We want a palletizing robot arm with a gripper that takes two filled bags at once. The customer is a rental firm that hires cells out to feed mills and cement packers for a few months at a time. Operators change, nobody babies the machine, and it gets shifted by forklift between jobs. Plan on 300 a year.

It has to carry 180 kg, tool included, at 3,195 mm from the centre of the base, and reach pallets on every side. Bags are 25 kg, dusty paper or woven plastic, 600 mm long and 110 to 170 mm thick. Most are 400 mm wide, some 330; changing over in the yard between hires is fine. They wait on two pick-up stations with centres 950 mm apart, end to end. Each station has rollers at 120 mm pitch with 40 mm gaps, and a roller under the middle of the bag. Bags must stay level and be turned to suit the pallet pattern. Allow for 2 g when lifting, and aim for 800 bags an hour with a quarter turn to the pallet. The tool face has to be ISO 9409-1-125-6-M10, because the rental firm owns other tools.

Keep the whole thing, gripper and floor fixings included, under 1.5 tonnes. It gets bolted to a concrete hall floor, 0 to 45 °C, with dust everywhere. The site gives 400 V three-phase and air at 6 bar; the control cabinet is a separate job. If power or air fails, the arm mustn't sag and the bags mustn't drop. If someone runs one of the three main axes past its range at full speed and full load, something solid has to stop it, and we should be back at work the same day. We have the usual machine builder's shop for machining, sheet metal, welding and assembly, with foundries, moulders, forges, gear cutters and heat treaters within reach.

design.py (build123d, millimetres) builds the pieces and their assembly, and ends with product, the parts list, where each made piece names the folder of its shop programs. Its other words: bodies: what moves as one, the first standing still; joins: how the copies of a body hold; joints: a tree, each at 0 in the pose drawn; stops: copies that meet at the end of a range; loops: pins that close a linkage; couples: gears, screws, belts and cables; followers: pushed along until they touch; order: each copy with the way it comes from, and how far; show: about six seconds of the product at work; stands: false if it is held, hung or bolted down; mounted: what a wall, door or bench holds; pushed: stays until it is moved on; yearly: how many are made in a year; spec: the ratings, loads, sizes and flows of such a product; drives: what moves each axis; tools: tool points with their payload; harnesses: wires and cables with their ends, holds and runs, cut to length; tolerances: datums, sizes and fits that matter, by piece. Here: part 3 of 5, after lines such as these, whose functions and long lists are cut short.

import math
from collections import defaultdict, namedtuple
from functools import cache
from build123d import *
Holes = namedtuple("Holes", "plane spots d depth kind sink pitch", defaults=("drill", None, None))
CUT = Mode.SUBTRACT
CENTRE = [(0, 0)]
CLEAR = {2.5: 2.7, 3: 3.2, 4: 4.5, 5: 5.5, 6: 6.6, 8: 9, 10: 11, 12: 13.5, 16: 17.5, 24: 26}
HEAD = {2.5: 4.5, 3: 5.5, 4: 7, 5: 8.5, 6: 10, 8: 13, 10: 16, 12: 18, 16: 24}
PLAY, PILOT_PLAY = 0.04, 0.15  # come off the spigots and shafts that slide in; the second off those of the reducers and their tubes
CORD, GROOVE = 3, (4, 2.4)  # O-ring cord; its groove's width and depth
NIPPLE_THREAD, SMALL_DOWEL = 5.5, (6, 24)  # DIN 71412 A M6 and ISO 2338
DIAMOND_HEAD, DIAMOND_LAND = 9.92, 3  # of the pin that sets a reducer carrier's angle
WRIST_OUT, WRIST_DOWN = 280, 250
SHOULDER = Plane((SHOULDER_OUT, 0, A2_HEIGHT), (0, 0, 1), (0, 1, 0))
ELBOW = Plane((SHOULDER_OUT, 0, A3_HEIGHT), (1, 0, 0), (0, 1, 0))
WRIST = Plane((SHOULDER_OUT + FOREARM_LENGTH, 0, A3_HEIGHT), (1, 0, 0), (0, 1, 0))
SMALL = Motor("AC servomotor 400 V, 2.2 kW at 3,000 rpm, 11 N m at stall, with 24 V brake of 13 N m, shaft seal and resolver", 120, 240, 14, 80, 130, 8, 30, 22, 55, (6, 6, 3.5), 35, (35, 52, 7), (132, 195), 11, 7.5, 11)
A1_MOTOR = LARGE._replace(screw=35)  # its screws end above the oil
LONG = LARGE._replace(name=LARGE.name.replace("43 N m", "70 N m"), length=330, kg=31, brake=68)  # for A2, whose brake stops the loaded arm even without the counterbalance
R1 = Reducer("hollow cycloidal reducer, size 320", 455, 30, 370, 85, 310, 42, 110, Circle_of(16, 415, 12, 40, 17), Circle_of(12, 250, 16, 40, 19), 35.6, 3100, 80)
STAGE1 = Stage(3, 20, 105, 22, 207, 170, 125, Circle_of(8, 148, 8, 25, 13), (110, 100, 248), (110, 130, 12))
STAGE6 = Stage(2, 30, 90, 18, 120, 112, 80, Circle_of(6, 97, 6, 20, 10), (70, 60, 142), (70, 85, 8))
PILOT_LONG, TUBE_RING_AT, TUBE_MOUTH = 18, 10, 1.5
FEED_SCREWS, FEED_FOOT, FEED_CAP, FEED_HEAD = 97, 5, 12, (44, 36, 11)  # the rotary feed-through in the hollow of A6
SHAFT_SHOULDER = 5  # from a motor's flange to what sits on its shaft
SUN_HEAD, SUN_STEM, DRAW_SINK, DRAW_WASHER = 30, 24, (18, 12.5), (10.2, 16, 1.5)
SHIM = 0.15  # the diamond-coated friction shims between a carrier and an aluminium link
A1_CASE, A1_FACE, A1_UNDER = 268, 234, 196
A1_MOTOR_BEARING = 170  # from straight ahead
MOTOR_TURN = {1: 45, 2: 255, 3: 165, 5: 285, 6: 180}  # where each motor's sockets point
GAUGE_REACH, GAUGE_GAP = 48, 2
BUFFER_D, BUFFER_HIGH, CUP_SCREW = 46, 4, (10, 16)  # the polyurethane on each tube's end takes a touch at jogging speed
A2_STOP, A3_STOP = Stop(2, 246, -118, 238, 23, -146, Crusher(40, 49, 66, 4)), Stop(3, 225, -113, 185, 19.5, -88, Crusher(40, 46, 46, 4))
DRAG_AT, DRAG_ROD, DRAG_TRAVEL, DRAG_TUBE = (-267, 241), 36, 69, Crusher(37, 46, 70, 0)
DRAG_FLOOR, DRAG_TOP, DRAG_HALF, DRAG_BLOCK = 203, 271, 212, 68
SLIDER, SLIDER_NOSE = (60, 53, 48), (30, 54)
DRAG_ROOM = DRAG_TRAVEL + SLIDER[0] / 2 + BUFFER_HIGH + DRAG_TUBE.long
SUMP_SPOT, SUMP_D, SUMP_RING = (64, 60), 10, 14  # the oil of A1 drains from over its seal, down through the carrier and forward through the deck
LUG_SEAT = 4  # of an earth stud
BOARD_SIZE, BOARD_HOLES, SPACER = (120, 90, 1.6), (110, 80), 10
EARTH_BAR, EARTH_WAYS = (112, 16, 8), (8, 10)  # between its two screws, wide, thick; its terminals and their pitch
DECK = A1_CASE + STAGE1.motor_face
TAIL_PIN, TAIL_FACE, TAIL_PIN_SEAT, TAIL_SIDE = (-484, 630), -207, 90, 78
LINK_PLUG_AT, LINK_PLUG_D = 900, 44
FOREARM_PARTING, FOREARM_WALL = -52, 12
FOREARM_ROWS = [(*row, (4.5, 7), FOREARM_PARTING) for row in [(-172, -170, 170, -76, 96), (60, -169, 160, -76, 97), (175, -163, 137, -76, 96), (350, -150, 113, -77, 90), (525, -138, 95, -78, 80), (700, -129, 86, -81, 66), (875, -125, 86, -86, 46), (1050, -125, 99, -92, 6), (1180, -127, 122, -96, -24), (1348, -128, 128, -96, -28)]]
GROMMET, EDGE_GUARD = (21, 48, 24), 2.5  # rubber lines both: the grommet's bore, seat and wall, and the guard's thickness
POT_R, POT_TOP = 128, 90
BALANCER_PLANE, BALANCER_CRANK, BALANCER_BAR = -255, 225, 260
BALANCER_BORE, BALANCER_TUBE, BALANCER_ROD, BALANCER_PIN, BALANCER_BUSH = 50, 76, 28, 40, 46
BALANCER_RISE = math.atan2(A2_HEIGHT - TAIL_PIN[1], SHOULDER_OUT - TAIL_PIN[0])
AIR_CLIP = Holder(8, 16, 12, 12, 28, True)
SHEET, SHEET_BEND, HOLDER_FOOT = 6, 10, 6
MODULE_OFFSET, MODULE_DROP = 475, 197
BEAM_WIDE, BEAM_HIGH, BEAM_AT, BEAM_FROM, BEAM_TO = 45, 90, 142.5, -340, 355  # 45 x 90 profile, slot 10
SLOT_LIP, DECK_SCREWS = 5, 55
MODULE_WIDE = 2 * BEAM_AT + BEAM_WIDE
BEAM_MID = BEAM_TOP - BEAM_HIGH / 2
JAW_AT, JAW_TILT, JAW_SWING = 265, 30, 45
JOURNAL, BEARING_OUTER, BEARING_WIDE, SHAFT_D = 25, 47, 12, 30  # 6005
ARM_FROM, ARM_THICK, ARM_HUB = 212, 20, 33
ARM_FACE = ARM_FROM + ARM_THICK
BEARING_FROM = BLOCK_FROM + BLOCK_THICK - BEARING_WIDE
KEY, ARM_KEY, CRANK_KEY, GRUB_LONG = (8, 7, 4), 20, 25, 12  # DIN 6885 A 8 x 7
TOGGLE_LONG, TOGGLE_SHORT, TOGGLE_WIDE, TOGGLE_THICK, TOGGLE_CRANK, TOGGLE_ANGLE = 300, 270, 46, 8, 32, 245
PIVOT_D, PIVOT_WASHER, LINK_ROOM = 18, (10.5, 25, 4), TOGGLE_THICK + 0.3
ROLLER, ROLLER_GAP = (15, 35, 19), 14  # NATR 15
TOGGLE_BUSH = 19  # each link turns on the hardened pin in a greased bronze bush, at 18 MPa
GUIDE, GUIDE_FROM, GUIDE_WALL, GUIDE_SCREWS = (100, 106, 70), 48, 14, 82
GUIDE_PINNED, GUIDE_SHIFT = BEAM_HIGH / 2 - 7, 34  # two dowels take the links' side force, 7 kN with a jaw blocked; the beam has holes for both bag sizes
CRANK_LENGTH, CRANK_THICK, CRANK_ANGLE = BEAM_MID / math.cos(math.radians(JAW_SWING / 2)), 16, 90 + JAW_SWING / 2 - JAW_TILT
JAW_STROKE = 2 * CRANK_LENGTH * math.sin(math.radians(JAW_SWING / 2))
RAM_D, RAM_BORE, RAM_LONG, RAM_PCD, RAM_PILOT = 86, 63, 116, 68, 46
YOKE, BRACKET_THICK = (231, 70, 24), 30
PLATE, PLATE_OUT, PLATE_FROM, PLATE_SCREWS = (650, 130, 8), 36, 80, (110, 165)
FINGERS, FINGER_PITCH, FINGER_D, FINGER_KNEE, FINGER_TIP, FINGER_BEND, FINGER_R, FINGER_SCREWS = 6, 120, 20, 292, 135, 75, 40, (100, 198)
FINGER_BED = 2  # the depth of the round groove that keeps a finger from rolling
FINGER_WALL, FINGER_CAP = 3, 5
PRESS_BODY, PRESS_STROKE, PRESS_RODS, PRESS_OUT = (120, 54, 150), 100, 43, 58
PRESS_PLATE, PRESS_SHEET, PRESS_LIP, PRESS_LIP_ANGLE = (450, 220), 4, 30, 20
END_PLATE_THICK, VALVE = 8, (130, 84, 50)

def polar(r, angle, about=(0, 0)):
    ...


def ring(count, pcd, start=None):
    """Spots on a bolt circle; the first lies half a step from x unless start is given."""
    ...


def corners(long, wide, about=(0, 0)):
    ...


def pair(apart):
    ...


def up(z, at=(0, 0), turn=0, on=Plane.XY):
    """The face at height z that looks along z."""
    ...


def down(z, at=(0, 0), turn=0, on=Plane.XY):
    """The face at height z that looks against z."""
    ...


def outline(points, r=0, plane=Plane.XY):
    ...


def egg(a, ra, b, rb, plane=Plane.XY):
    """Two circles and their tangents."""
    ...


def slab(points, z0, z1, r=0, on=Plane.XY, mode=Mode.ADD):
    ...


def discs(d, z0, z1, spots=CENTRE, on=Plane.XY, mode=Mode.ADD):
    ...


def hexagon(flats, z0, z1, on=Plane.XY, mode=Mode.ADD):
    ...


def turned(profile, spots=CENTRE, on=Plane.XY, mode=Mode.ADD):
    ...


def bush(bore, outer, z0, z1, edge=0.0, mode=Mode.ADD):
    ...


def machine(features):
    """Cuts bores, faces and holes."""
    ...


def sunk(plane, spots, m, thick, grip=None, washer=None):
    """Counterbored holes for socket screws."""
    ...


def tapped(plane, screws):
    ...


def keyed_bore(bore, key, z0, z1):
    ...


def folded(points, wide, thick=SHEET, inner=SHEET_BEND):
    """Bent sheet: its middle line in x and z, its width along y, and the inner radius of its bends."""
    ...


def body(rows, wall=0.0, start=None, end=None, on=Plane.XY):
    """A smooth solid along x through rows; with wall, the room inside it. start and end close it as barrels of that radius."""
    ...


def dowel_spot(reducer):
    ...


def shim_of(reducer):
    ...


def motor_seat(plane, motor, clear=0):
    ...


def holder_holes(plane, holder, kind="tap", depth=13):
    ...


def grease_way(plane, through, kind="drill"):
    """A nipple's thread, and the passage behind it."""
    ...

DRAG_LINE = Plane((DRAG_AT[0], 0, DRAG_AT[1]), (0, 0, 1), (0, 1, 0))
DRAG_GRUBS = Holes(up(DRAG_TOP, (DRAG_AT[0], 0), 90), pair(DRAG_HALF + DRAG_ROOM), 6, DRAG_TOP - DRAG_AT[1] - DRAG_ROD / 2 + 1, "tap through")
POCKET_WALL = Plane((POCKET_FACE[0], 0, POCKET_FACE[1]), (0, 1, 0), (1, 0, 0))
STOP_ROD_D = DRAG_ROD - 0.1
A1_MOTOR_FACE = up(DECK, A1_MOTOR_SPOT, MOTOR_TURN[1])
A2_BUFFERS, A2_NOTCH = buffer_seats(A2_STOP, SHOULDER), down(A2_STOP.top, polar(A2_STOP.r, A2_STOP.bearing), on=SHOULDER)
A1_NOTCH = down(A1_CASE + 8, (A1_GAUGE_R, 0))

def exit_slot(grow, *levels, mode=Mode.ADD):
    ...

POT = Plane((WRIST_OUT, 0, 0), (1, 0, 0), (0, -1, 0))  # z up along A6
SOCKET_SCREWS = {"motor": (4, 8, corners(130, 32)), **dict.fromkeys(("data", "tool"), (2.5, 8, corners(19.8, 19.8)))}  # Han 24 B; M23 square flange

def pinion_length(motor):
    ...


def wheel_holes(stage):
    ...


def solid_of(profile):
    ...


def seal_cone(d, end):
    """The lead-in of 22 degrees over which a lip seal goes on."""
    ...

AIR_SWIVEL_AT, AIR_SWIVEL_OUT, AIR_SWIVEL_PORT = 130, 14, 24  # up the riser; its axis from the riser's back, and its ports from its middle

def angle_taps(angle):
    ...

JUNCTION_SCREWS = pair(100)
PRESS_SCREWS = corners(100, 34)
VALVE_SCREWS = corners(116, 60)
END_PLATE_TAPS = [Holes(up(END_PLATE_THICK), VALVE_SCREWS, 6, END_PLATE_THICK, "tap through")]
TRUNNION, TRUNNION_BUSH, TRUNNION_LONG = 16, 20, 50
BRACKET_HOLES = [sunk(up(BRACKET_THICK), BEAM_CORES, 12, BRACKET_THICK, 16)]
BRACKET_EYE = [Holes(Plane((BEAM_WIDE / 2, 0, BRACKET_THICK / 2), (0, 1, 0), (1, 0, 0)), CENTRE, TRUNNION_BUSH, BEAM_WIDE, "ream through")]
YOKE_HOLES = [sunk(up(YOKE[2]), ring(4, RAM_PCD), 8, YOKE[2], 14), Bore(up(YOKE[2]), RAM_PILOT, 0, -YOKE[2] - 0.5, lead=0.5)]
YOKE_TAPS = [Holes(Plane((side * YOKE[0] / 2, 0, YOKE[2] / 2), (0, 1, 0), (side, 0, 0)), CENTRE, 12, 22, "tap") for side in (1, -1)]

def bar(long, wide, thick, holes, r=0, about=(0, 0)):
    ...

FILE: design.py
def make_end_plate():
    return bar(MODULE_WIDE, BEAM_HIGH, END_PLATE_THICK, [Holes(up(END_PLATE_THICK), corners(2 * BEAM_AT, BEAM_WIDE), CLEAR[12], END_PLATE_THICK), Holes(up(END_PLATE_THICK), CENTRE, 60, END_PLATE_THICK), *END_PLATE_TAPS], 3)


def make_trunnion_bracket():
    return bar(BEAM_WIDE, BEAM_HIGH, BRACKET_THICK, BRACKET_HOLES + BRACKET_EYE)


def make_trunnion_yoke():
    return bar(*YOKE, YOKE_HOLES + YOKE_TAPS, 4)


def make_hold_down_plate():
    half = PRESS_PLATE[1] / 2
    lip = polar(PRESS_LIP, PRESS_LIP_ANGLE, (half, PRESS_SHEET / 2))
    with BuildPart() as part:
        folded([(-lip[0], lip[1]), (-half, PRESS_SHEET / 2), (half, PRESS_SHEET / 2), lip], PRESS_PLATE[0], PRESS_SHEET, PRESS_SHEET)
        machine([Holes(up(PRESS_SHEET, turn=90), corners(44, 34), CLEAR[6], PRESS_SHEET)])
    return part.part


# ======== Jaws. In each flat piece x points to the key, and the jaw hangs along -y ========

BEARING_SEAT = (JOURNAL + 0.012, BEARING_FROM, BEARING_FROM + BEARING_WIDE)  # m5
ARM_SEAT = (JOURNAL - 0.03, BEARING_SEAT[2], ARM_FACE + 3)
SHAFT_HALF = [(SHAFT_D / 2 - PLAY / 2, BEARING_FROM - 0.5), (SHAFT_D / 2 - 0.5, BEARING_FROM), *((BEARING_SEAT[0] / 2, z) for z in BEARING_SEAT[1:]),
              (ARM_SEAT[0] / 2, ARM_SEAT[1]), (ARM_SEAT[0] / 2, ARM_SEAT[2] - 1), (JOURNAL / 2 - 1, ARM_SEAT[2])]
KEY_AT = ARM_FROM + ARM_THICK / 2
KEYWAYS = [(KEY_AT, JOURNAL, ARM_KEY), (-KEY_AT, JOURNAL, ARM_KEY), (0, SHAFT_D, CRANK_KEY)]
ARM_OUTLINE = [(-ARM_HUB, ARM_HUB), (26, ARM_HUB), (62, -22), (62, -130), (51, -208), (PLATE_OUT, -208), (PLATE_OUT, -66), (14, -45), (-ARM_HUB, -45)]
ARM_RADII = [26, 30, 60, 100, 4, 1, 20, 20, 18]
ARM_TAPS = [Holes(Plane((PLATE_OUT, 0, ARM_THICK / 2), (0, -1, 0), (-1, 0, 0)), [(d, 0) for d in PLATE_SCREWS], 8, 14, "tap")]
FINGER_LINES = [(k - (FINGERS - 1) / 2) * FINGER_PITCH for k in range(FINGERS)]
FINGER_OUT = PLATE_OUT - PLATE[2] + FINGER_BED - FINGER_D / 2
FINGER_PATH = [(FINGER_OUT, -PLATE_FROM - FINGER_CAP), (FINGER_OUT, -FINGER_KNEE), polar(FINGER_TIP, 270 - FINGER_BEND, (FINGER_OUT, -FINGER_KNEE))]
FINGER_ENDS = [Plane(Vector(end), (0, 0, 1), Vector(end) - Vector(FINGER_PATH[1])) for end in FINGER_PATH[::2]]
FINGER_TAPS = [Holes(Plane((FINGER_OUT + FINGER_D / 2, 0, 0), (0, -1, 0), (1, 0, 0)), [(d, 0) for d in FINGER_SCREWS], 6, FINGER_D, "tap through")]
ARM_LINES = [KEY_AT, -KEY_AT]
TOGGLE_SPOT = polar(TOGGLE_CRANK, TOGGLE_ANGLE)
TOGGLE_TAP = [Holes(up(ARM_THICK), [TOGGLE_SPOT], 10, ARM_THICK, "tap through")]
TOGGLE_EYES = [Holes(up(TOGGLE_THICK), spots, d, TOGGLE_THICK, "ream through") for d, spots in ((PIVOT_D, [(0, 0), (TOGGLE_LONG - TOGGLE_SHORT, 0)]), (TOGGLE_BUSH, [(TOGGLE_LONG, 0)]))]
PIVOT_FOOT = PIVOT_WASHER[2] + LINK_ROOM
PIVOT_LONG = PIVOT_FOOT + LINK_ROOM
PIVOT_PROFILE = [(PIVOT_WASHER[1] / 2, 0), (PIVOT_WASHER[1] / 2, PIVOT_FOOT), (PIVOT_D / 2 - 0.03, PIVOT_FOOT), (PIVOT_D / 2 - 0.03, PIVOT_LONG - 0.3), (PIVOT_D / 2 - 0.33, PIVOT_LONG)]
PIVOT_BORE = 10.2
ROLLER_STACK = 2 * ROLLER[2] + ROLLER_GAP
ROLLER_GRIP = ROLLER_STACK + 2 * LINK_ROOM
CLEVIS_PIN, CLIP_GROOVE = 16, (12, 1.35)  # DIN 6799
PIN_TIP = CLIP_GROOVE[1] + 3
ROLLER_GREASE = grease_way(down(-ROLLER_GRIP - PIN_TIP), PIN_TIP + 2 * LINK_ROOM - 1, "blind")
ROLLER_OUTLETS = Holes(Plane((0, ROLLER[0] / 2, LINK_ROOM - ROLLER_GRIP), (0, 0, 1), (0, 1, 0)), pair(LINK_ROOM), 2, ROLLER[0] / 2)
# The arm's slit hub grips the shaft with about 120 N m, of which the toggle asks 69; the key sets its angle
ARM_SLIT, ARM_PINCH = 2, sunk(Plane((-ARM_HUB, 22, ARM_THICK / 2), (0, 1, 0), (-1, 0, 0)), CENTRE, 8, ARM_HUB, 16)
ARM_CLAMP = [ARM_PINCH, Holes(ARM_PINCH.plane.offset(-ARM_HUB), CENTRE, 8, 21, "tap")]
GUIDE_TRACK = ROLLER[1] + 0.15
GUIDE_CUTS = [step * (GUIDE_TRACK + GUIDE_WALL) for step in (-1, 0, 1)]
GUIDE_HOLES = [Holes(up(GUIDE_WALL, (0, BEAM_MID - GUIDE_FROM)), corners(GUIDE_SCREWS, BEAM_WIDE), CLEAR[8], GUIDE_WALL)]
GUIDE_DOWELS = Holes(up(0, (0, GUIDE_PINNED), on=GUIDE_HOLES[0].plane), pair(GUIDE_SCREWS), SMALL_DOWEL[0], GUIDE_WALL, "ream through")
CLEVIS_SPOT = polar(CRANK_LENGTH, CRANK_ANGLE)
CLEVIS_HOLE = [Holes(up(CRANK_THICK), [CLEVIS_SPOT], CLEVIS_PIN, CRANK_THICK, "ream through")]
CRANK_HUB = 28
CRANK_GRUB = [Holes(Plane((0, -CRANK_HUB, CRANK_THICK / 2), (1, 0, 0), (0, -1, 0)), CENTRE, 6, CRANK_HUB - SHAFT_D / 2 + 1, "tap through")]


def make_jaw_shaft():
    with BuildPart() as part:
        solid_of([(r, -z) for r, z in SHAFT_HALF[::-1]] + SHAFT_HALF)
        for at, d, long in KEYWAYS:
            with BuildSketch(Plane((d / 2 - KEY[2], 0, at), (0, 0, 1), (1, 0, 0))):
                SlotOverall(long, KEY[0])
            extrude(amount=KEY[1], mode=CUT)
    return part.part


def make_swing_arm():
    with BuildPart() as part:
        with BuildSketch() as sketch:
            Polygon(*ARM_OUTLINE[::-1], align=None)
            for corner, r in zip(ARM_OUTLINE, ARM_RADII):
                fillet(sketch.vertices().sort_by_distance(corner)[0], r)
        extrude(amount=ARM_THICK, dir=(0, 0, 1))
        keyed_bore(JOURNAL, KEY, 0, ARM_THICK)
        machine(ARM_TAPS + ARM_CLAMP + TOGGLE_TAP)
        slab(corners(ARM_SLIT, 2 * ARM_HUB, (0, ARM_HUB)), 0, ARM_THICK, mode=CUT)
    return part.part


def make_toggle_link():
    with BuildPart() as part:
        with BuildSketch():
            SlotCenterPoint((TOGGLE_LONG / 2, 0), (0, 0), TOGGLE_WIDE)
        extrude(amount=TOGGLE_THICK)
        machine(TOGGLE_EYES)
    return part.part


def make_link_pivot():
    """Clamped on the swing arm: foot first under the outer link, foot last over the inner one."""
    with BuildPart() as part:
        solid_of(PIVOT_PROFILE)
        discs(PIVOT_BORE, 0, PIVOT_LONG, mode=CUT)
    return part.part


def pin_profile(d, grip):
    r, tip = (d - PLAY) / 2, -grip - PIN_TIP
    return [(r - 0.5, tip), (r, tip + 0.5), (r, 0), (11, 0), (11, 3)]

def grooved_pin(d, grip):
    with BuildPart() as part:
        solid_of(pin_profile(d, grip))
        bush(CLIP_GROOVE[0], 2 * d, -grip - CLIP_GROOVE[1], -grip, mode=CUT)
    return part.part


def make_roller_pin():
    with BuildPart() as part:
        add(grooved_pin(ROLLER[0], ROLLER_GRIP))
        machine([*ROLLER_GREASE, ROLLER_OUTLETS])
    return part.part


def make_roller_guide():
    wide, high, thick = GUIDE
    with BuildPart() as part:
        slab(corners(wide, high, (0, high / 2)), 0, thick)
        for x in GUIDE_CUTS:
            slab(corners(GUIDE_TRACK, 3 * high, (x, 0)), GUIDE_WALL, thick, mode=CUT)
        machine([*GUIDE_HOLES, GUIDE_DOWELS])
    return part.part


def make_jaw_crank():
    with BuildPart() as part:
        extrude(egg((0, 0), CRANK_HUB, CLEVIS_SPOT, CLEVIS_PIN), CRANK_THICK, dir=(0, 0, 1))
        keyed_bore(SHAFT_D, KEY, 0, CRANK_THICK)
        machine(CLEVIS_HOLE + CRANK_GRUB)
    return part.part


def make_jaw_plate():
    with BuildPart() as part:
        slab(corners(*PLATE[:2], (0, PLATE_FROM + PLATE[1] / 2)), 0, PLATE[2], 3)
        discs(FINGER_D, -PLATE_FROM - PLATE[1], -PLATE_FROM, [(x, FINGER_BED - FINGER_D / 2) for x in FINGER_LINES], Plane.XZ, CUT)
        discs(CLEAR[6], 0, PLATE[2], [(x, y) for x in FINGER_LINES for y in FINGER_SCREWS], mode=CUT)
        discs(CLEAR[8], 0, PLATE[2], [(x, y) for x in ARM_LINES for y in PLATE_SCREWS], mode=CUT)
    return part.part


def make_finger():
    with BuildPart() as part:
        with BuildLine() as path:
            FilletPolyline(*FINGER_PATH, radius=FINGER_R)
        with BuildSketch(FINGER_ENDS[0]):
            Circle(FINGER_D / 2)
            Circle(FINGER_D / 2 - FINGER_WALL, mode=CUT)
        sweep(path=path.line)
        machine(FINGER_TAPS)
    return part.part


# ======== Bought units: servomotors. z = 0 is the flange's face, the shaft points down, the sockets along x ========

def motor_inside(motor):
    """Radius of the room, ends of the stator, the rear shield, and the bearings' bore, outside and width"""
    return motor.square / 2 - 14, 34, motor.length - motor.brake - 74, motor.length - motor.brake - 66, (motor.shaft + 8, 2 * motor.shaft + 10, 16)


def flange_ring(motor):
    """Middle diameter of the O-ring in the flange, which is fitted where the motor closes an oil room."""
    return round(motor.pilot) + 12


def motor_housing(motor):
    room, _, _, shield, (bore, outer, wide) = motor_inside(motor)
    side, back = motor.square, motor.length - 12
    with BuildPart() as part:
        slab(corners(side, side), 0, motor.flange, side / 6)
        slab(corners(side - 4, side - 4), motor.flange, back, side / 10)
        discs(CLEAR[motor.m], 0, motor.flange, ring(4, motor.pcd), mode=CUT)
        discs(HEAD[motor.m] + 5, motor.flange, back, ring(4, motor.pcd), mode=CUT)
        for k in range(4):
            slab(corners(60, HEAD[motor.m] + 5, (motor.pcd / 2 + 30, 0)), motor.flange, back, on=up(0, turn=45 + 90 * k), mode=CUT)
            slab(corners(60, side, (motor.pcd / 2 + 26, 0)), back - side / 4, back, on=up(0, turn=45 + 90 * k), mode=CUT)
        solid_of([(side * 0.36, back), (side * 0.34, back + 4), (14, back + 4), (12, motor.length)])
        discs(side / 15, back, motor.length, mode=CUT)
        extrude(outline(corners(side, side), 0, up(back - side / 4)) - outline(corners(side - 6, side - 6), 0, up(back - side / 4)), 1.5, dir=(0, 0, 1), mode=CUT)
        solid_of([(motor.pilot / 2 - 0.6, -3), (motor.pilot / 2 - PLAY / 2, -2.4), (motor.pilot / 2 - PLAY / 2, 0)])
        bush(flange_ring(motor) - GROOVE[0], flange_ring(motor) + GROOVE[0], 0, GROOVE[1], mode=CUT)
        gap = bore / 2 + 0.5
        turned([(0, -3), (gap, -3), (gap, 5), (outer / 2 - 3, 5), (outer / 2 - 3, 6), (outer / 2, 6), (outer / 2, 6 + wide), (room, 6 + wide), (room, shield), (outer / 2, shield), (outer / 2, shield + wide), (outer / 2 - 3, shield + wide),
                (outer / 2 - 3, shield + 20), (room, shield + 20), (room, back - 28), (27, back - 28), (27, back - 5), (0, back - 5)], mode=CUT)
    return part.part


def motor_stator(motor):
    room, z0, z1, *_ = motor_inside(motor)
    with BuildPart() as part:
        bush(1.2 * room + 2, 2 * room, z0, z1, 2)
    return part.part


def motor_bearing(motor):
    bore, outer, wide = motor_inside(motor)[4]
    with BuildPart() as part:
        bush(bore, outer, 0, wide, 0.5)
    return part.part


def motor_brake(motor):
    room, _, _, shield, (bore, *_) = motor_inside(motor)
    with BuildPart() as part:
        bush(bore + 1, 2 * room, shield + 20, shield + 20 + motor.brake, 1)
    return part.part


def motor_resolver():
    with BuildPart() as part:
        bush(18, 54, 0, 20, 0.5)
    return part.part


def shaft_thread(motor):
    return [Holes(down(-motor.shaft_length), CENTRE, 10, 20, "tap")]


def motor_rotor(motor):
    room, z0, z1, shield, (bore, *_) = motor_inside(motor)
    r, seat, (wide, high, deep) = motor.shaft / 2, bore / 2 - 0.02, motor.key
    with BuildPart() as part:
        solid_of([(r - 1, -motor.shaft_length), (r, 1 - motor.shaft_length), (r, -SHAFT_SHOULDER), (seat, -SHAFT_SHOULDER), (seat, 22), (seat + 3, 22), (seat + 3, z0), (0.6 * room, z0), (0.6 * room, z1), (seat + 3, z1), (seat + 3, shield),
                  (seat, shield), (seat, shield + 20 + motor.brake), (8.5, shield + 20 + motor.brake), (8.5, motor.length - 20)])
        with BuildSketch(Plane((r - deep, 0, -30), (0, 0, 1), (1, 0, 0))):
            SlotOverall(40, wide - 0.02)
        extrude(amount=high)
        machine(shaft_thread(motor))
    return part.part


SOCKET_RISE, SOCKET_REACH = 28, 22


def motor_socket(d):
    """An angled socket that swivels on its stem: M23 for power and brake, M17 for the resolver."""
    with BuildPart() as part:
        solid_of([(d / 2 + 2, 0), (d / 2 + 2, 4), (d / 2 - 3, 4), (d / 2 - 3, SOCKET_RISE)])
        turned([(0, -d / 2), (d / 2 - 4, -d / 2), (d / 2, 4 - d / 2), (d / 2, SOCKET_REACH), (0, SOCKET_REACH)], [(0, SOCKET_RISE)], Plane.YZ)
    return part.part


# ======== Bought units: reducers. z = 0 is the case's seat, and the carrier stands out along z; insides ========

GUARD_BAR = 24


def reducer_inside(reducer):
    """Radius of the pin ring, the section of the two main bearings, and the seal's face."""
    return reducer.spigot * 0.42, round(reducer.spigot / 16), min(reducer.flange, reducer.rise - carrier_taps(reducer)[0].depth - 8)


def reducer_case(reducer, hollow=False):
    """Open at the back but for a bar that keeps the draw screw from working out: the link's pocket and its plugs close the oil room."""
    pins, race, top = reducer_inside(reducer)
    r, rim, low, screws = (reducer.spigot - PILOT_PLAY) / 2, reducer.flange, -reducer.sunk, reducer.case_screws
    recess = [(reducer.carrier / 2 + 1, rim), (reducer.carrier / 2 + 1, top)] * (top < rim)
    with BuildPart() as part:
        turned([(pins, low), (r - 4, low), (r - 3, low + 1), (r - 3, -PILOT_LONG), (r - 1, -PILOT_LONG), (r, 1 - PILOT_LONG), (r, -12), (r - GROOVE[1], -12), (r - GROOVE[1], -8), (r, -8), (r, 0), (reducer.outer / 2, 0), (reducer.outer / 2, rim - 1), (reducer.outer / 2 - 1, rim),
                *recess, (pins, top), (pins, top - 8 - race), (pins - race / 3, top - 8 - race), (pins - race / 3, low + 4 + race), (pins, low + 4 + race)])
        if not hollow:
            slab(corners(GUARD_BAR, 2 * pins + 12), low - 2, low, on=up(0, turn=60))
            discs(2 * pins, low - 0.5, low, mode=CUT)
        machine([sunk(up(rim), ring(screws.count, screws.pcd), screws.m, rim, screws.grip)])
    return part.part


def carrier_taps(reducer):
    return [tapped(up(reducer.rise), reducer.carrier_screws)]


def face_ring(reducer):
    """Middle diameter of the O-ring in a carrier's face."""
    return reducer.carrier_screws.pcd - 3 * reducer.carrier_screws.m


def drain_port(reducer):
    """Through the carrier of A1, from between the bearings and from a groove over the seal."""
    pins, race, top = reducer_inside(reducer)
    spot, levels = (SUMP_SPOT[0], -SUMP_SPOT[1]), (top - 10, top - 13 - race)
    ways = [Plane((*spot, z), (0, 0, 1), (-spot[0], -spot[1], 0)) for z in levels]
    machine([Holes(up(reducer.rise), [spot], SUMP_D, reducer.rise - levels[1] + 4, sink=(SUMP_RING + GROOVE[0], GROOVE[1])), *(Holes(plane, CENTRE, 5, pins) for plane in ways)])
    slab(corners(6, 24), -pins, math.hypot(*spot) - pins + race + 4, on=ways[0], mode=CUT)


def reducer_carrier(reducer, hollow=False):
    pins, race, top = reducer_inside(reducer)
    r, low, rise, hub = (reducer.carrier - PILOT_PLAY) / 2, -reducer.sunk, reducer.rise, pins - race - 0.02
    b = reducer.bore / 2
    if hollow:
        bore = [(b + 2, rise), (b + 2, rise - 20), (b + 0.1, rise - 20), (b + 0.1, low + 25), (b + 17, low + 25), (b + 17, low + 15), (b + 14, low + 15), (b + 14, low)]
    else:
        bore = [(b, rise), (b, rise - 40), (SUN_HEAD / 2 + 1, rise - 40), (SUN_HEAD / 2 + 1, low)]
    with BuildPart() as part:
        turned([(hub + race / 3, low), (hub + race / 3, low + 4), (hub, low + 4), (hub, low + 5 + race), (pins - race / 3 - 1, low + 5 + race), (pins - race / 3 - 1, top - 9 - race), (hub, top - 9 - race), (hub, top - 8),
                (pins - 8, top - 8), (pins - 8, top + 1), (r, top + 1), (r, rise - 1), (r - 1, rise), *bore])
        bush(face_ring(reducer) - GROOVE[0], face_ring(reducer) + GROOVE[0], rise - GROOVE[1], rise, mode=CUT)
        machine([*carrier_taps(reducer), Holes(up(rise), dowel_spot(reducer), 10, 10)])
        if reducer is R1:
            drain_port(reducer)
    return part.part


def reducer_bearing(reducer):
    pins, race, _ = reducer_inside(reducer)
    with BuildPart() as part:
        bush(2 * (pins - race), 2 * pins, 0, race, 1)
    return part.part


def reducer_seal(reducer):
    pins = reducer_inside(reducer)[0]
    return lip_seal(2 * pins - 16, 2 * pins, 7, tight=0)


def draw_hole(reducer):
    return Holes(down(1 - reducer.sunk), CENTRE, CLEAR[10], reducer.sunk + reducer.rise, sink=DRAW_SINK)


def reducer_sun(reducer, motor, wall):
    """The input gear of a level joint. It comes loose, is keyed and screwed to the motor's shaft, and goes in with the motor."""
    top, end, low = reducer.rise + wall - SHAFT_SHOULDER, reducer.rise - 38, -reducer.sunk
    cone = [(r, -z) for r, z in seal_cone(motor.sleeve, -end)[::-1]]
    with BuildPart() as part:
        solid_of([(SUN_HEAD / 2, low + 1), (SUN_HEAD / 2, low + 20), (SUN_STEM / 2, low + 23), (SUN_STEM / 2, end), *cone, (motor.sleeve / 2, top)])
        keyed_bore(motor.shaft, motor.key, top - pinion_length(motor), top)
        machine([draw_hole(reducer)])
    return part.part


def friction_shim(reducer):
    """As wide as the washers, so that the screws press its grains into both faces."""
    screws = reducer.carrier_screws
    with BuildPart() as part:
        bush(screws.pcd - screws.washer[1], screws.pcd + screws.washer[1], 0, SHIM)
        discs(CLEAR[screws.m], 0, SHIM, ring(screws.count, screws.pcd), mode=CUT)
        discs(10.2, 0, SHIM, dowel_spot(reducer), mode=CUT)
    return part.part


def hub_face(stage, motor):
    return motor.shaft_length - 1 - stage.motor_face


def hub_taps(stage, motor):
    return [tapped(down(hub_face(stage, motor)), stage.screws)]


def reducer_hub(reducer, stage, motor):
    """The hollow centre gear of an upright joint, with the flange that takes the wheel."""
    face, low, r, pilot = hub_face(stage, motor), -reducer.sunk, reducer.bore / 2, (stage.pilot - PLAY) / 2
    with BuildPart() as part:
        turned([(r + 1.5, face - 8), (pilot - 0.5, face - 8), (pilot, face - 7.5), (pilot, face), (stage.hub / 2, face), (stage.hub / 2, face + 24), (r + 13.96, face + 24), (r + 13.96, low + 15.1),
                (r + 16.5, low + 15.1), (r + 16.5, low + 24.9), (r + 1.5, low + 24.9)])
        machine(hub_taps(stage, motor))
    return part.part


# ======== Bought units: pneumatics. Both cylinders work along z ========

RAM_PIN_OUT = BEAM_TO + BRACKET_THICK / 2 + YOKE[2] / 2 - JAW_AT + JAW_STROKE / 2
RAM_TAPS = [Holes(up(0), ring(4, RAM_PCD), 8, 17, "tap through")]
RAM_PORTS = (-10, 8 - RAM_LONG)
CLEVIS_LONG, CLEVIS_WIDE, CLEVIS_M = 64, 32, (16, 1.5)  # ISO 8140
RAM_THREAD = (RAM_PIN_OUT - CLEVIS_LONG - 10, RAM_PIN_OUT - CLEVIS_LONG + 22)
PRESS_TAPS = [Holes(up(0), PRESS_SCREWS, 8, 14, "tap")]
PRESS_FACE = -PRESS_BODY[2] - PRESS_OUT
PRESS_FOOT_TAPS = [Holes(down(PRESS_FACE), corners(44, 34), 6, 12, "tap through")]
PRESS_PORTS = (-16, -128)


def make_jaw_cylinder():
    """Round cylinder, ordered with the stroke that ends where the jaws have shut."""
    with BuildPart() as part:
        solid_of([(RAM_D / 2 - 2, -RAM_LONG), (RAM_D / 2, 2 - RAM_LONG), (RAM_D / 2, -1), (RAM_D / 2 - 1, 0), (RAM_PILOT / 2 - 0.15, 0), (RAM_PILOT / 2 - 0.15, 5)])
        turned([(0, -38 - JAW_STROKE), (RAM_BORE / 2, -38 - JAW_STROKE), (RAM_BORE / 2, -22), (10.03, -22), (10.03, 5), (0, 5)], mode=CUT)
        for z in RAM_PORTS:
            hexagon(12, RAM_D / 2 - 2, RAM_D / 2 + 8, Plane((0, 0, z), (0, 1, 0), (1, 0, 0)))
        machine(RAM_TAPS)
    return part.part


def make_jaw_cylinder_rod():
    neck, tip = RAM_THREAD
    with BuildPart() as part:
        solid_of([(RAM_BORE / 2 - 0.04, -38), (RAM_BORE / 2 - 0.04, -22), (10, -22), (10, neck), (CLEVIS_M[0] / 2, neck), (CLEVIS_M[0] / 2, tip)])
    return part.part


def make_clevis():
    with BuildPart() as part:
        slab(corners(CLEVIS_WIDE, CLEVIS_WIDE), -CLEVIS_LONG, 19, 3)
        slab(corners(CRANK_THICK + 0.5, 2 * CLEVIS_WIDE), -CLEVIS_WIDE, 19, mode=CUT)
        discs(CLEVIS_M[0], -CLEVIS_LONG, -CLEVIS_WIDE, mode=CUT)
        discs(CLEVIS_PIN, -CLEVIS_WIDE, CLEVIS_WIDE, on=Plane.YZ, mode=CUT)
    return part.part


def make_clevis_pin():
    return grooved_pin(CLEVIS_PIN, CLEVIS_WIDE + 0.2)


def make_pin_clip():
    with BuildPart() as part:
        bush(CLIP_GROOVE[0], 23, 0, 1.3)
        slab(corners(14, 10, (7, 0)), 0, 1.3, mode=CUT)
    return part.part


def make_press_cylinder():
    long = PRESS_BODY[2]
    with BuildPart() as part:
        slab(corners(*PRESS_BODY[:2]), -long, 0, 4)
        turned([(0, -long), (8.03, -long), (8.03, -28 - PRESS_STROKE), (20, -28 - PRESS_STROKE), (20, -12), (0, -12)], mode=CUT)
        discs(16.06, -long, -2, pair(2 * PRESS_RODS), mode=CUT)
        for z in PRESS_PORTS:
            hexagon(12, 20, PRESS_BODY[1] / 2 + 10, Plane((0, 0, z), (1, 0, 0), (0, -1, 0)))
        machine(PRESS_TAPS)
    return part.part


def make_press_slide():
    with BuildPart() as part:
        slab(corners(PRESS_BODY[0] - 2, PRESS_BODY[1] - 4), PRESS_FACE, PRESS_FACE + 12, 4)
        solid_of([(8, PRESS_FACE + 12), (8, -28), (19.96, -28), (19.96, -12)])
        discs(16, PRESS_FACE + 12, -4, pair(2 * PRESS_RODS))
        machine(PRESS_FOOT_TAPS)
    return part.part


def make_valve_block():
    long, wide, high = VALVE
    with BuildPart() as part:
        slab(corners(long, wide), 0, 12, 3)
        slab(corners(long - 30, wide), 12, high - 18, 2)
        for x in (-33, 0, 33):
            slab(corners(30, wide - 6, (x, 0)), high - 18, high, 2)
        discs(CLEAR[6], 0, 12, VALVE_SCREWS, mode=CUT)
    return part.part


FEED_TOP, FEED_PORTS = WRIST_DOWN - POT_TOP, -32


def make_feed_through_stator():
    """Hangs in the cable tube of A6, whose 700 degrees would wring a hose. z = 0 is the tool flange's face"""
    with BuildPart() as part:
        slab(corners(FEED_SCREWS + 11, 11), FEED_TOP, FEED_TOP + FEED_FOOT, 5)
        solid_of([(44, FEED_TOP), (44, FEED_TOP + FEED_CAP - 2), (42, FEED_TOP + FEED_CAP)])
        discs(STAGE6.tube[0] + 4, FEED_TOP, FEED_TOP + FEED_FOOT, mode=CUT)
        turned([(0, 120), (18, 120), (18, 40), (15, 40), (15, 30), (27, 30), (28, 31), (28, FEED_TOP + FEED_FOOT), (0, FEED_TOP + FEED_FOOT)])
        discs(CLEAR[4], FEED_TOP, FEED_TOP + FEED_FOOT, pair(FEED_SCREWS), mode=CUT)
    return part.part


def make_feed_through_rotor():
    """The adapter plate turns it by the flats of its head."""
    with BuildPart() as part:
        slab(corners(*FEED_HEAD[:2]), FEED_PORTS - 12, 28, FEED_HEAD[2])
        chamfer(part.edges().group_by(Axis.Z)[0], 2)
        solid_of([(14.97, 28), (14.97, 40.05), (17.97, 40.05), (17.97, 119.95)])
    return part.part


def make_tool_junction():
    with BuildPart() as part:
        slab(corners(116, 50), 0, 4, 4)
        slab(corners(84, 50), 4, 32, 4)
        discs(CLEAR[6], 0, 4, JUNCTION_SCREWS, mode=CUT)
    return part.part


# ======== Standard parts ========

@cache
def socket_screw(m, long):
    r = HEAD[m] / 2
    with BuildPart() as part:
        solid_of([(m / 2 - 0.5, -long), (m / 2, 0.5 - long), (m / 2, 0), (r, 0), (r, 0.9 * m), (r - 0.09 * m, m)])
        hexagon(round(0.82 * m), 0.45 * m, m, mode=CUT)
    return part.part


def hexagon_bolt(m, long, flats, high):
    with BuildPart() as part:
        solid_of([(m / 2 - 0.6, -long), (m / 2, 0.6 - long), (m / 2, 0)])
        hexagon(flats, 0, high)
    return part.part


def nut(m, flats, high):
    with BuildPart() as part:
        hexagon(flats, 0, high)
        discs(m, 0, high, mode=CUT)
    return part.part


def sleeve(bore, outer, long, edge=0.0):
    with BuildPart() as part:
        bush(bore, outer, 0, long, edge)
    return part.part


def bore_ring(bore):
    """Middle diameter of the O-ring on a spigot in this bore."""
    return bore - 2


def o_ring(middle):
    with BuildPart() as part:
        Torus(middle / 2, CORD / 2)
    return part.part


def u_cup(bore, outer, high):
    """Open toward -z, with its lips spread as it is sold."""
    a, b = bore / 2, outer / 2
    with BuildPart() as part:
        turned([(a - 0.5, -high / 2), (a + 1.2, -high / 2), ((a + b) / 2, 0), (b - 1.2, -high / 2), (b + 0.5, -high / 2), (b, high / 2), (a, high / 2)])
    return part.part


def lip_seal(shaft, outer, wide, tight=0.3):
    """Lip and rim as they are sold, before shaft and bore squeeze them."""
    a, b, lip = shaft / 2, (outer + tight) / 2, 0.9
    with BuildPart() as part:
        turned([(a - lip, 0), (a + 2, 0), (a + 2.5, wide - 2), (b - 2, wide - 2), (b - 2, 0), (b - 0.5, 0), (b, 1), (b, wide), (a + 1, wide), (a - lip, 2)])
    return part.part


def dowel(d, long):
    """Tolerance m6."""
    with BuildPart() as part:
        solid_of([(0.4 * d, 0), (d / 2 + 0.006, 1), (d / 2 + 0.006, long - 1), (0.4 * d, long)])
    return part.part


def diamond_pin(d, long):
    """Its free half is relieved along x, so that it leaves the centring to the pilot beside it."""
    with BuildPart() as part:
        add(dowel(d, long))
        bush(DIAMOND_HEAD, 2 * d, long / 2, long, mode=CUT)
        for side in (1, -1):
            slab([(side * x, side * y) for x, y in ((DIAMOND_LAND / 2, d / 2), (0.4 * d, 0), (DIAMOND_LAND / 2, -d / 2), (d, -d / 2), (d, d / 2))], long / 2, long, mode=CUT)
    return part.part


def shaft_key(long):
    with BuildPart() as part:
        with BuildSketch():
            SlotOverall(long - 0.2, KEY[0] + 0.02)
        extrude(amount=KEY[1])
    return part.part


def make_slot_nut():
    """z = 0 is the beam's face, and x runs along the slot."""
    side = [(4.8, -0.7), (4.8, -SLOT_LIP), (9.2, -SLOT_LIP), (9.2, -8.8), (7, -11.2)]
    with BuildPart() as part:
        slab(side + [(-y, z) for y, z in side[::-1]], -10, 10, on=Plane.YZ)
        discs(8, -12, 0, mode=CUT)
    return part.part


def make_set_screw():
    with BuildPart() as part:
        solid_of([(2.4, -GRUB_LONG), (3, 0.6 - GRUB_LONG), (3, 0)])
        hexagon(3, -4, 0, mode=CUT)
    return part.part


def make_guide_roller():
    bore, outer, wide = ROLLER
    with BuildPart() as part:
        bush(bore, outer - 8, 0, wide)
        bush(bore + 4, outer, 0.5, wide - 0.5, 0.5)
    return part.part


def make_oil_plug():
    with BuildPart() as part:
        solid_of([(7.2, -10), (8, -9.2), (8, 0), (10.5, 0), (10.5, 4)])
        hexagon(8, -3, 4, mode=CUT)
    return part.part


def make_taper_plug():
    """Seals in its thread, so it needs no machined face."""
    with BuildPart() as part:
        solid_of([(7.2, -11), (8, -10.2), (8, -1)])
        hexagon(8, -6, -1, mode=CUT)
    return part.part


def make_filling_coupling():
    """Oil is pumped in and bled here, and let off before the pins are drawn"""
    with BuildPart() as part:
        solid_of([(7.2, -10), (8, -9.2), (8, 10), (10, 10), (10, 26), (8, 28)])
        hexagon(22, 0, 8)
    return part.part


def make_pressure_gauge():
    """Tells a loss of oil or gas"""
    with BuildPart() as part:
        solid_of([(7.2, -10), (8, -9.2), (8, 9), (19, 9), (20, 10), (20, 24), (18, 24), (18, 23)])
        hexagon(22, 0, 8)
    return part.part


def make_bursting_plug():
    """The disc shuts its bore."""
    with BuildPart() as part:
        solid_of([(7.2, -10), (8, -9.2), (8, 12), (7, 13)])
        hexagon(22, 0, 9)
        for start, end in ((-10, 3), (3.5, 13)):
            discs(6, start, end, mode=CUT)
    return part.part


def make_grease_nipple():
    with BuildPart() as part:
        solid_of([(2.5, -NIPPLE_THREAD), (3, 0.5 - NIPPLE_THREAD), (3, 3), (2.2, 4.5), (2.2, 5.5), (3.25, 7), (3.25, 8), (2, 10)])
        hexagon(7, 0.5, 3.5)
    return part.part


def make_breather():
    with BuildPart() as part:
        solid_of([(3.4, -8), (4, -7.4), (4, 0), (5, 0), (5, 6), (3, 8)])
        hexagon(12, 0, 4)
    return part.part


def make_earth_stud():
    with BuildPart() as part:
        solid_of([(2.5, -6), (3, -5.5), (3, 12)])
        hexagon(10, 0, LUG_SEAT)
        hexagon(10, LUG_SEAT + 1.5, LUG_SEAT + 6.5)
    return part.part


def make_mastering_cartridge():
    """A spring keeps its pin in the stem, until the gauge that goes on in the cap's place pushes it 5 mm out."""
    with BuildPart() as part:
        solid_of([(0.5, -GAUGE_REACH), (2, 2.5 - GAUGE_REACH), (2, 4 - GAUGE_REACH), (3.3, 4 - GAUGE_REACH), (3.3, -9), (4, -8.4), (4, 0), (7, 0), (7, 17), (6, 18)])
        hexagon(17, 0, 6)
    return part.part


def make_stop_buffer():
    r, rib = BUFFER_D / 2, A2_STOP.cup.bore / 2 + 0.25
    with BuildPart() as part:
        solid_of([(rib - 1, -5), (rib, -3), (rib, 0), (r, 0), (r, BUFFER_HIGH - 1), (r - 1, BUFFER_HIGH)])
    return part.part


def make_accumulator():
    with BuildPart() as part:
        with Locations((0, 0, 80)):
            Cylinder(48, 132)
        fillet(part.edges().filter_by(GeomType.CIRCLE), 42)
        solid_of([(8, -14), (9, -13), (9, 0), (11, 0), (11, 158), (9, 160)])
        hexagon(27, 0, 12)
        discs(8, -14, 30, mode=CUT)
        turned([(0, 26), (18, 26), (42, 52), (42, 108), (18, 134), (0, 134)], mode=CUT)
    return part.part


def make_rod_boot():
    folds = [(r, z + step) for z in (20, 38, 56) for r, step in ((38, 0), (54, 7), (54, 11))]
    with BuildPart() as part:
        turned([(32.3, 0), (36, 0), (36, 18), *folds, (38, 74), (20, 76), (BALANCER_ROD / 2 - 0.3, 76), (BALANCER_ROD / 2 - 0.3, 73), (36, 71), *((r - 3, z) for r, z in folds[::-1]), (32.3, 18)])
    return part.part


def cable_holder(holder, holes=CLEAR[6]):
    """Its ring is hinged and opens for the harness; drawn shut"""
    r, a, b, web = holder.width / 2, holder.bore / 2, holder.outer / 2, up(0, turn=90 * holder.cross)
    edge = min(2, 0.4 * (b - a))
    with BuildPart() as part:
        slab(corners(holder.pitch + 14, 24), 0, HOLDER_FOOT, 4)
        slab(corners(holder.width - 2, min(20, holder.outer - 2)), HOLDER_FOOT, holder.height - a - edge, on=web)
        turned([(a, edge - r), (a + edge, -r), (b - edge, -r), (b, edge - r), (b, r - edge), (b - edge, r), (a + edge, r), (a, r - edge)], [(0, holder.height)], Plane.XZ if holder.cross else Plane.YZ)
        discs(holes, 0, HOLDER_FOOT, pair(holder.pitch), mode=CUT)
    return part.part


def make_air_swivel():
    with BuildPart() as part:
        slab(corners(AIR_CLIP.pitch + 14, 24), 0, HOLDER_FOOT, 4)
        slab(corners(16, 22), HOLDER_FOOT, AIR_SWIVEL_OUT + 8, 2)
        discs(14, -AIR_SWIVEL_PORT, AIR_SWIVEL_PORT, [(0, AIR_SWIVEL_OUT)], Plane.XZ)
        discs(6, -AIR_SWIVEL_PORT, AIR_SWIVEL_PORT, [(0, AIR_SWIVEL_OUT)], Plane.XZ, CUT)
        discs(CLEAR[6], 0, HOLDER_FOOT, pair(AIR_CLIP.pitch), mode=CUT)
    return part.part


def make_grommet():
    """Slit down one side, so that it closes round the harness; drawn shut"""
    a, b, wall = GROMMET[0] / 2, GROMMET[1] / 2 + 0.3, GROMMET[2]
    with BuildPart() as part:
        turned([(a + 4, 3), (b + 3, 3), (b + 3, 0), (b, 0), (b, -wall), (b + 1.2, -wall), (b - 1, -wall - 4), (a + 4, -wall - 4), (a, 3 - wall), (a, -4)])
    return part.part


def make_edge_guard():
    outer = FOREARM_ROWS[3][3]
    inner = outer + FOREARM_WALL
    with BuildPart() as part:
        exit_slot(0.3, outer, inner)
        exit_slot(3, outer - EDGE_GUARD, outer)
        exit_slot(3, inner, inner + EDGE_GUARD)
        exit_slot(-EDGE_GUARD, outer - EDGE_GUARD, inner + EDGE_GUARD, mode=CUT)
    return part.part


def make_earth_bar():
    (long, wide, thick), (count, pitch) = EARTH_BAR, EARTH_WAYS
    with BuildPart() as part:
        slab(corners(wide, long + wide, (0, long / 2)), 0, thick)
        discs(CLEAR[8], 0, thick, mode=CUT)
        discs(CLEAR[6], 0, thick, [(0, long)], mode=CUT)
        discs(6, wide / 2, wide / 2 + 4, [(long / 2 + (k - (count - 1) / 2) * pitch, thick / 2) for k in range(count)], Plane.YZ)
    return part.part


def make_finger_cap():
    r, rib = FINGER_D / 2, FINGER_D / 2 - FINGER_WALL + 0.04
    with BuildPart() as part:
        solid_of([(rib - 1, -10), (rib, -8), (rib, 0), (r, 0), (r, FINGER_CAP)])
        fillet(part.edges().sort_by(Axis.Z)[-1], FINGER_CAP - 1)
    return part.part


def make_core_plug():
    with BuildPart() as part:
        r = LINK_PLUG_D / 2
        turned([(r - 3, -12), (r - 1, -12), (r + 0.6, -9), (r + 0.6, 0), (r + 4, 0), (r + 3, 2), (0, 3), (0, 0), (r - 3, 0)])
    return part.part


def make_motor_socket():
    with BuildPart() as part:
        slab(corners(140, 45), 0, 4, 3)
        slab(corners(120, 43), 4, 29, 4)
        slab(corners(108, 33), -18, 0, 3)
        slab(corners(112, 35), 14, 29, 2, mode=CUT)
        discs(CLEAR[4], 0, 4, SOCKET_SCREWS["motor"][2], mode=CUT)
    return part.part


def make_round_socket():
    with BuildPart() as part:
        slab(corners(26, 26), 0, 4, 3)
        solid_of([(9.5, -14), (9.5, 0), (11.5, 0), (11.5, 24)])
        discs(19, 10, 24, mode=CUT)
        discs(CLEAR[2.5], 0, 4, SOCKET_SCREWS["data"][2], mode=CUT)
    return part.part


BOX_SOCKET_BACK, BOX_SOCKET_MOUTH = -7, 15


def make_box_socket():
    """Seals by its own O-ring, and earths the cable's screen through its thread."""
    with BuildPart() as part:
        solid_of([(7.2, BOX_SOCKET_BACK), (8, BOX_SOCKET_BACK + 0.8), (8, 0), (7, 0), (7, BOX_SOCKET_MOUTH)])
        hexagon(18, 0, 4, up(0, turn=30))
    return part.part


def make_air_bulkhead():
    with BuildPart() as part:
        solid_of([(8, -22), (8, 0), (8.5, 0), (8.5, 18)])
        hexagon(22, 0, 7)
        discs(6, -22, 18, mode=CUT)
    return part.part


def make_board_spacer():
    with BuildPart() as part:
        hexagon(5.5, 0, SPACER)
        discs(3, -4, 0)
        discs(3, SPACER - 6, SPACER, mode=CUT)
    return part.part


def make_clamp_lever():
    with BuildPart() as part:
        solid_of([(3.5, -55), (4, -54.5), (4, 0), (8, 0), (8, 8), (10, 10), (10, 29), (8, 31)])
        extrude(egg((0, 0), 9, (58, 0), 6, up(21)), 9, dir=(0, 0, 1))
    return part.part


def shoulder_screw(d, m, long):
    """ISO 7379."""
    thread, head, high = m + 6, 0.75 * d, d / 2 + 3
    with BuildPart() as part:
        solid_of([(m / 2 - 0.6, -thread), (m / 2, 0.6 - thread), (m / 2, 0), (d / 2 - 0.03, 0), (d / 2 - 0.03, long), (head, long), (head, long + high - 1), (head - 1, long + high)])
        hexagon(d / 2, long + 5, long + high, mode=CUT)
    return part.part


def make_trunnion_screw():
    return shoulder_screw(TRUNNION, 12, TRUNNION_LONG)


# ======== Where each copy goes, in the order of assembly ========

ROBOT = Rot(0, 0, 180)
LINK, ARM, HAND = (ROBOT * plane.location for plane in (SHOULDER, ELBOW, WRIST))
TOOL = HAND * POT.location * Pos(0, 0, -WRIST_DOWN)
BALANCER = ROBOT * Plane((TAIL_PIN[0], BALANCER_PLANE, TAIL_PIN[1]), (0, 1, 0), (math.cos(BALANCER_RISE), 0, math.sin(BALANCER_RISE))).location
MODULES = {"front": TOOL * Pos(MODULE_OFFSET, 0, -MODULE_DROP), "rear": TOOL * Pos(-MODULE_OFFSET, 0, -MODULE_DROP)}
FLIP = Rot(180, 0, 0)
BELOW = (0, 0, -1)
SWIVELS = {1: (-120, -120), 2: (0, 50), 3: (55, 55), 5: (90, 90), 6: (60, 60)}
PLACES, BODIES, PLUGS = defaultdict(list), defaultdict(list, base=[]), {}
ORDER, JOINS, JOINTS, COUPLES, LOOPS, STOPS, DRIVES = [], [], [], [], [], [], []


def point(frame, *local):
    return [round(v, 3) for v in (frame * Pos(*local)).position]


def way(frame, local=(0, 0, 1)):
    return [round(v, 6) for v in ((frame * Pos(*local)).position - frame.position).normalized()]


def spots_on(frame, plane=Plane.XY, spots=CENTRE, lift=0):
    return [frame * plane.location * Pos(*spot, lift) for spot in spots]


def copy_of(piece, body, place):
    PLACES[piece].append(place)
    BODIES[body].append(name := f"{piece}-{len(PLACES[piece])}")
    return name


def joint(name, kind, on, moves, frame, span=None, axis=(0, 0, 1)):
    JOINTS.append({"name": name, "type": kind, "on": on, "moves": moves, "at": point(frame, 0, 0, 0), "axis": way(frame, axis), **({"range": list(span)} if span else {})})


class Bench:
    """One sub-assembly and its steps."""

    def __init__(self, name, steps=None):
        self.name, self.steps = name, [] if steps is None else steps

    def step(self, names, frame, travel, side=(0, 0, 1)):
        self.steps.append({"put": names, "from": way(frame, side), "travel": travel})
        return names

    def put(self, piece, body, place, travel=60, side=(0, 0, 1), **joins):
        name = self.step([copy_of(piece, body, place)], place, travel, side)[0]
        JOINS.extend([name, other, how] for how, other in joins.items())
        return name

    def several(self, piece, body, places, travel=60):
        return self.step([copy_of(piece, body, place) for place in places], places[0], travel)

    def screws(self, m, long, body, frame, holes, lift=0):
        """Socket screws: in the counterbores of these holes, or lifted by what they clamp."""
        return self.several(f"Screw M{m}x{long}", body, spots_on(frame, holes.plane, holes.spots, -holes.sink[1] if holes.sink else lift), long + 30)

    def take(self, other, frame, travel, side=(0, 0, 1)):
        ORDER.append({"group": other.name, "steps": other.steps})
        self.step(["@" + other.name], frame, travel, side)


def motor_size(motor):
    return "Small" if motor is SMALL else "Long" if motor is LONG else "Large"

def build_motor(axis, motor, body, frame, phase=0):
    """A motor as bought; gives its bench and the names of its housing and rotor."""
    size, bench = motor_size(motor), Bench(f"A{axis} motor")
    parts = [("housing", frame), ("stator", frame), ("brake", frame), ("resolver", frame * Pos(0, 0, motor.length - 40)), *(("bearing", frame * Pos(0, 0, z)) for z in (6, motor_inside(motor)[3]))]
    for socket, z, swivel in zip(("power socket", "resolver socket"), motor.sockets, SWIVELS[axis]):
        parts.append((socket, frame * Plane((motor.square / 2 - 2, 0, z), BELOW, (1, 0, 0)).location * Rot(0, 0, swivel)))
    names = [copy_of(f"{size} motor {part}", body, place) for part, place in parts]
    rotor = copy_of(f"{size} motor rotor", f"A{axis} rotor", frame * Rot(0, 0, phase))
    bench.step([*names, rotor], frame, 100)
    PLUGS[axis] = [(name, place) for name, (_, place) in zip(names[-2:], parts[-2:])]
    joint(f"A{axis} rotor", "hinge", body, f"A{axis} rotor", frame)
    return bench, names[0], rotor


def fit_motor(bench, unit, motor, body, frame):
    bench.take(unit, frame, 480)
    bench.screws(motor.m, motor.screw, body, frame, motor_seat(Plane.XY, motor)[1], motor.flange)


def build_reducer(axis, reducer, case, carrier, gear=None):
    """A reducer as bought, with its O-rings, dowel and shim. case, carrier and gear: each one's body and place."""
    bench, (_, race, top) = Bench(f"A{axis} reducer"), reducer_inside(reducer)
    names = [copy_of(f"A{axis} reducer {part}", *at) for part, at in (("case", case), ("carrier", carrier), ("input gear", gear)) if at]
    inside = [copy_of(f"A{axis} reducer {part}", case[0], case[1] * Pos(0, 0, z)) for part, z in (("bearing", 4 - reducer.sunk), ("bearing", top - 8 - race), ("seal", top - 7))]
    bench.step(names + inside, case[1], 100)
    bench.put(f"A{axis} case O-ring", case[0], case[1] * Pos(0, 0, -10), reducer.sunk, BELOW)
    bench.put(f"A{axis} carrier O-ring", carrier[0], carrier[1] * Pos(0, 0, reducer.rise - GROOVE[1] / 2))
    bench.put("Diamond pin", carrier[0], carrier[1] * Pos(*dowel_spot(reducer)[0], reducer.rise - 10), press=names[1])
    if shim_of(reducer):
        bench.put(f"A{axis} friction shim", carrier[0], carrier[1] * Pos(0, 0, reducer.rise))
    return bench, *names


def bolt_case(bench, reducer, body, frame):
    screws = reducer.case_screws
    bench.screws(screws.m, screws.length, body, frame, tapped(Plane.XY, screws), screws.grip)


def bolt_carrier(bench, reducer, body, frame):
    screws, holes = reducer.carrier_screws, carrier_taps(reducer)[0]
    if screws.washer:
        bench.several(f"Washer M{screws.m}", body, spots_on(frame, holes.plane, holes.spots, screws.grip - screws.washer[2]))
    bench.screws(screws.m, screws.length, body, frame, holes, screws.grip)


def level_reducer(bench, axis, reducer, case, carrier, sense):
    """Bolts the reducer of A2, A3 or A5 to the link that carries its case."""
    unit, housing, output = build_reducer(axis, reducer, case, carrier)
    bench.take(unit, case[1], reducer.sunk + 80)
    bolt_case(bench, reducer, *case)
    COUPLES.append({"follows": f"A{axis} rotor", "drive": f"A{axis}", "ratio": sense * reducer.ratio, "between": [f"A{axis} reducer input gear-1", output if sense > 0 else housing], "unit": True})


def level_motor(bench, axis, motor, reducer, body, link, frame, seat, draw_screw):
    """The motor of A2, A3 or A5, with the reducer's input gear on its shaft."""
    bench.put(f"Shaft seal {motor.seal[0]}", body, frame * Pos(0, 0, -6 - motor.seal[2]), press=link)
    unit, housing, rotor = build_motor(axis, motor, body, frame)
    gear = Location(seat.position, frame.orientation)
    floor = gear * draw_hole(reducer).plane.offset(-DRAW_SINK[1]).location
    unit.put(f"A{axis} reducer input gear", f"A{axis} rotor", gear, 70, BELOW)
    unit.put("Sealing washer", f"A{axis} rotor", floor)
    unit.put(f"Screw M10x{draw_screw}", f"A{axis} rotor", floor * Pos(0, 0, DRAW_WASHER[2]), draw_screw + 30)
    fit_motor(bench, unit, motor, body, frame)
    return housing, rotor


def upright_drive(bench, axis, reducer, stage, motor, link, body, output, seat, motor_frame, lid, bearing, sense):
    """Reducer, wheel, cable tube, motor and pinion of A1 or A6. bearing: where the motor stands, seen from the axis."""
    hub = seat * Rot(0, 0, 180 / stage.wheel - bearing)
    gearing, wheel_frame = f"A{axis} wheel", hub * down(hub_face(stage, motor)).location
    unit, _, carrier, gear = build_reducer(axis, reducer, (body, seat), (output, seat), (gearing, hub))
    tube, tube_frame = Bench(f"A{axis} tube"), seat * down(reducer.rise).location
    tube.put(f"A{axis} cable tube", output, tube_frame)
    tube.put(f"A{axis} tube O-ring", output, tube_frame * Pos(0, 0, TUBE_RING_AT), side=BELOW)
    unit.take(tube, tube_frame, stage.tube[2] + 10, BELOW)
    toothed = unit.put(f"A{axis} wheel", gearing, wheel_frame, 90)
    unit.screws(stage.screws.m, stage.screws.length, gearing, wheel_frame, wheel_holes(stage)[0])
    bench.take(unit, seat, 260)
    bolt_case(bench, reducer, body, seat)
    bench.put(f"Shaft seal {stage.seal[0]}", body, lid * Pos(0, 0, -stage.seal[2]), press=link)
    phase = bearing + 180 - MOTOR_TURN[axis]
    drive, housing, rotor = build_motor(axis, motor, body, motor_frame, phase)
    shaft_end = motor_frame * Rot(0, 0, phase) * Pos(0, 0, -motor.shaft_length - 1)
    drive.put(f"{motor_size(motor)} flange O-ring", body, motor_frame * Pos(0, 0, GROOVE[1] / 2), 70, BELOW)
    driver = drive.put(f"A{axis} pinion", f"A{axis} rotor", shaft_end, 70, BELOW)
    drive.put("End washer", f"A{axis} rotor", shaft_end * FLIP)
    drive.several("Screw M10x20", f"A{axis} rotor", [shaft_end * FLIP * Pos(0, 0, END_WASHER[2])])
    fit_motor(bench, drive, motor, body, motor_frame)
    joint(gearing, "hinge", body, gearing, wheel_frame)
    COUPLES.append({"follows": gearing, "drive": f"A{axis}", "ratio": sense * reducer.ratio, "between": [gear, carrier], "unit": True})
    COUPLES.append({"follows": f"A{axis} rotor", "drive": gearing, "ratio": -stage.wheel / stage.pinion, "between": [driver, toothed]})
    return housing, rotor


def hold(name, frame, height, along):
    return {"by": name, "at": point(frame, 0, 0, height), "along": way(frame, along)}


def fit_holder(bench, piece, holder, body, frame, long=16):
    name = bench.put(piece, body, frame, 90)
    bench.screws(6, long, body, frame, holder_holes(Plane.XY, holder), HOLDER_FOOT)
    return hold(name, frame, holder.height, (0, 1, 0) if holder.cross else (1, 0, 0))


def fit_angle(bench, piece, angle, holder, body, foot):
    """An angle bracket whose screws stand along the foot's x, and the cable holder on its back."""
    frame = foot * Rot(0, 0, 90) * Pos(-SHEET - angle.foot_at, 0, 0)
    bench.put(piece, body, frame)
    bench.screws(6, 16, body, foot, Holes(Plane.XY, pair(angle.foot_pitch), 6, 0), SHEET)
    return fit_holder(bench, holder, angle.holder, body, frame * angle_taps(angle)[0].plane.location, 12)


def fit_notch(bench, body, place, link):
    bench.put("Mastering notch", body, place, 30, press=link)


def lock_thread(bench, frame, hole):
    """A set screw on the piston rod's thread."""
    bench.put("Set screw", "balancer rod", frame * hole.plane.offset(GRUB_LONG + 1 - hole.depth).location)


def dowelled(title, piece, body, frame, holes):
    """A piece with its dowels pressed in flush."""
    bench = Bench(title)
    name = bench.put(piece, body, frame)
    for place in spots_on(frame, holes.plane, holes.spots, -SMALL_DOWEL[1]):
        bench.put("Small dowel", body, place, 90, press=name)
    return bench


def fit_cups(bench, stop, body, frame, seats):
    for seat in seats:
        place = frame * seat.location
        cup = bench.put(f"A{stop.axis} crush cup", body, place, 30)
        bench.put("Screw M{}x{}".format(*CUP_SCREW), body, place * Pos(0, 0, stop.cup.base), 90)
        bench.put("Stop buffer", body, place * Pos(0, 0, stop.cup.long), 30, press=cup)


def fittings(bench, body, frame, **faces):
    for piece, planes in faces.items():
        for plane in planes:
            bench.put(piece.replace("_", " "), body, frame * plane.location, 40)


END_WASHER = (10.5, 38, 3)
HOLDS, CLIPS, MOTORS = {}, {}, {}
line = Bench("robot", ORDER)

# ---- Column on the A1 reducer, and the base under it
turret = Bench("turret")
A1_SEAT = ROBOT * down(A1_CASE).location
turret.put("Column", "column", ROBOT)
MOTORS[1] = upright_drive(turret, 1, R1, STAGE1, A1_MOTOR, "Column-1", "column", "base", A1_SEAT, ROBOT * A1_MOTOR_FACE.location, ROBOT * Pos(0, 0, DECK), A1_MOTOR_BEARING, 1)
fit_notch(turret, "column", ROBOT * A1_NOTCH.location, "Column-1")
fit_notch(turret, "column", ROBOT * A2_NOTCH.location, "Column-1")
stand, DRAG = Bench("base"), ROBOT * DRAG_LINE.location
stand.put("Base", "base", ROBOT)
DRAG_ENDS = [DRAG * end.location for end in (up(-DRAG_ROOM), down(DRAG_ROOM))]
stand.step([copy_of("A1 crush tube", "base", end) for end in DRAG_ENDS], ROBOT, 80)
DRAG_BUFFERS = [stand.put("Drag buffer", "base", end * Pos(0, 0, DRAG_TUBE.long), side=(1, 0, 0)) for end in DRAG_ENDS]
stand.put("Stop slider", "drag stop", DRAG * Plane.ZX.offset(-SLIDER[2] / 2).location, side=(0, 1, 0))
stand.put("Stop rod", "base", DRAG, 2 * DRAG_HALF + 20)
JOINS.extend([buffer, "Stop rod-1", "press"] for buffer in DRAG_BUFFERS)
stand.several("Set screw", "base", spots_on(ROBOT, DRAG_GRUBS.plane, DRAG_GRUBS.spots, DRAG_AT[1] + STOP_ROD_D / 2 + GRUB_LONG - DRAG_TOP))
A1_GAUGE_FRAME = ROBOT * POCKET_WALL.location
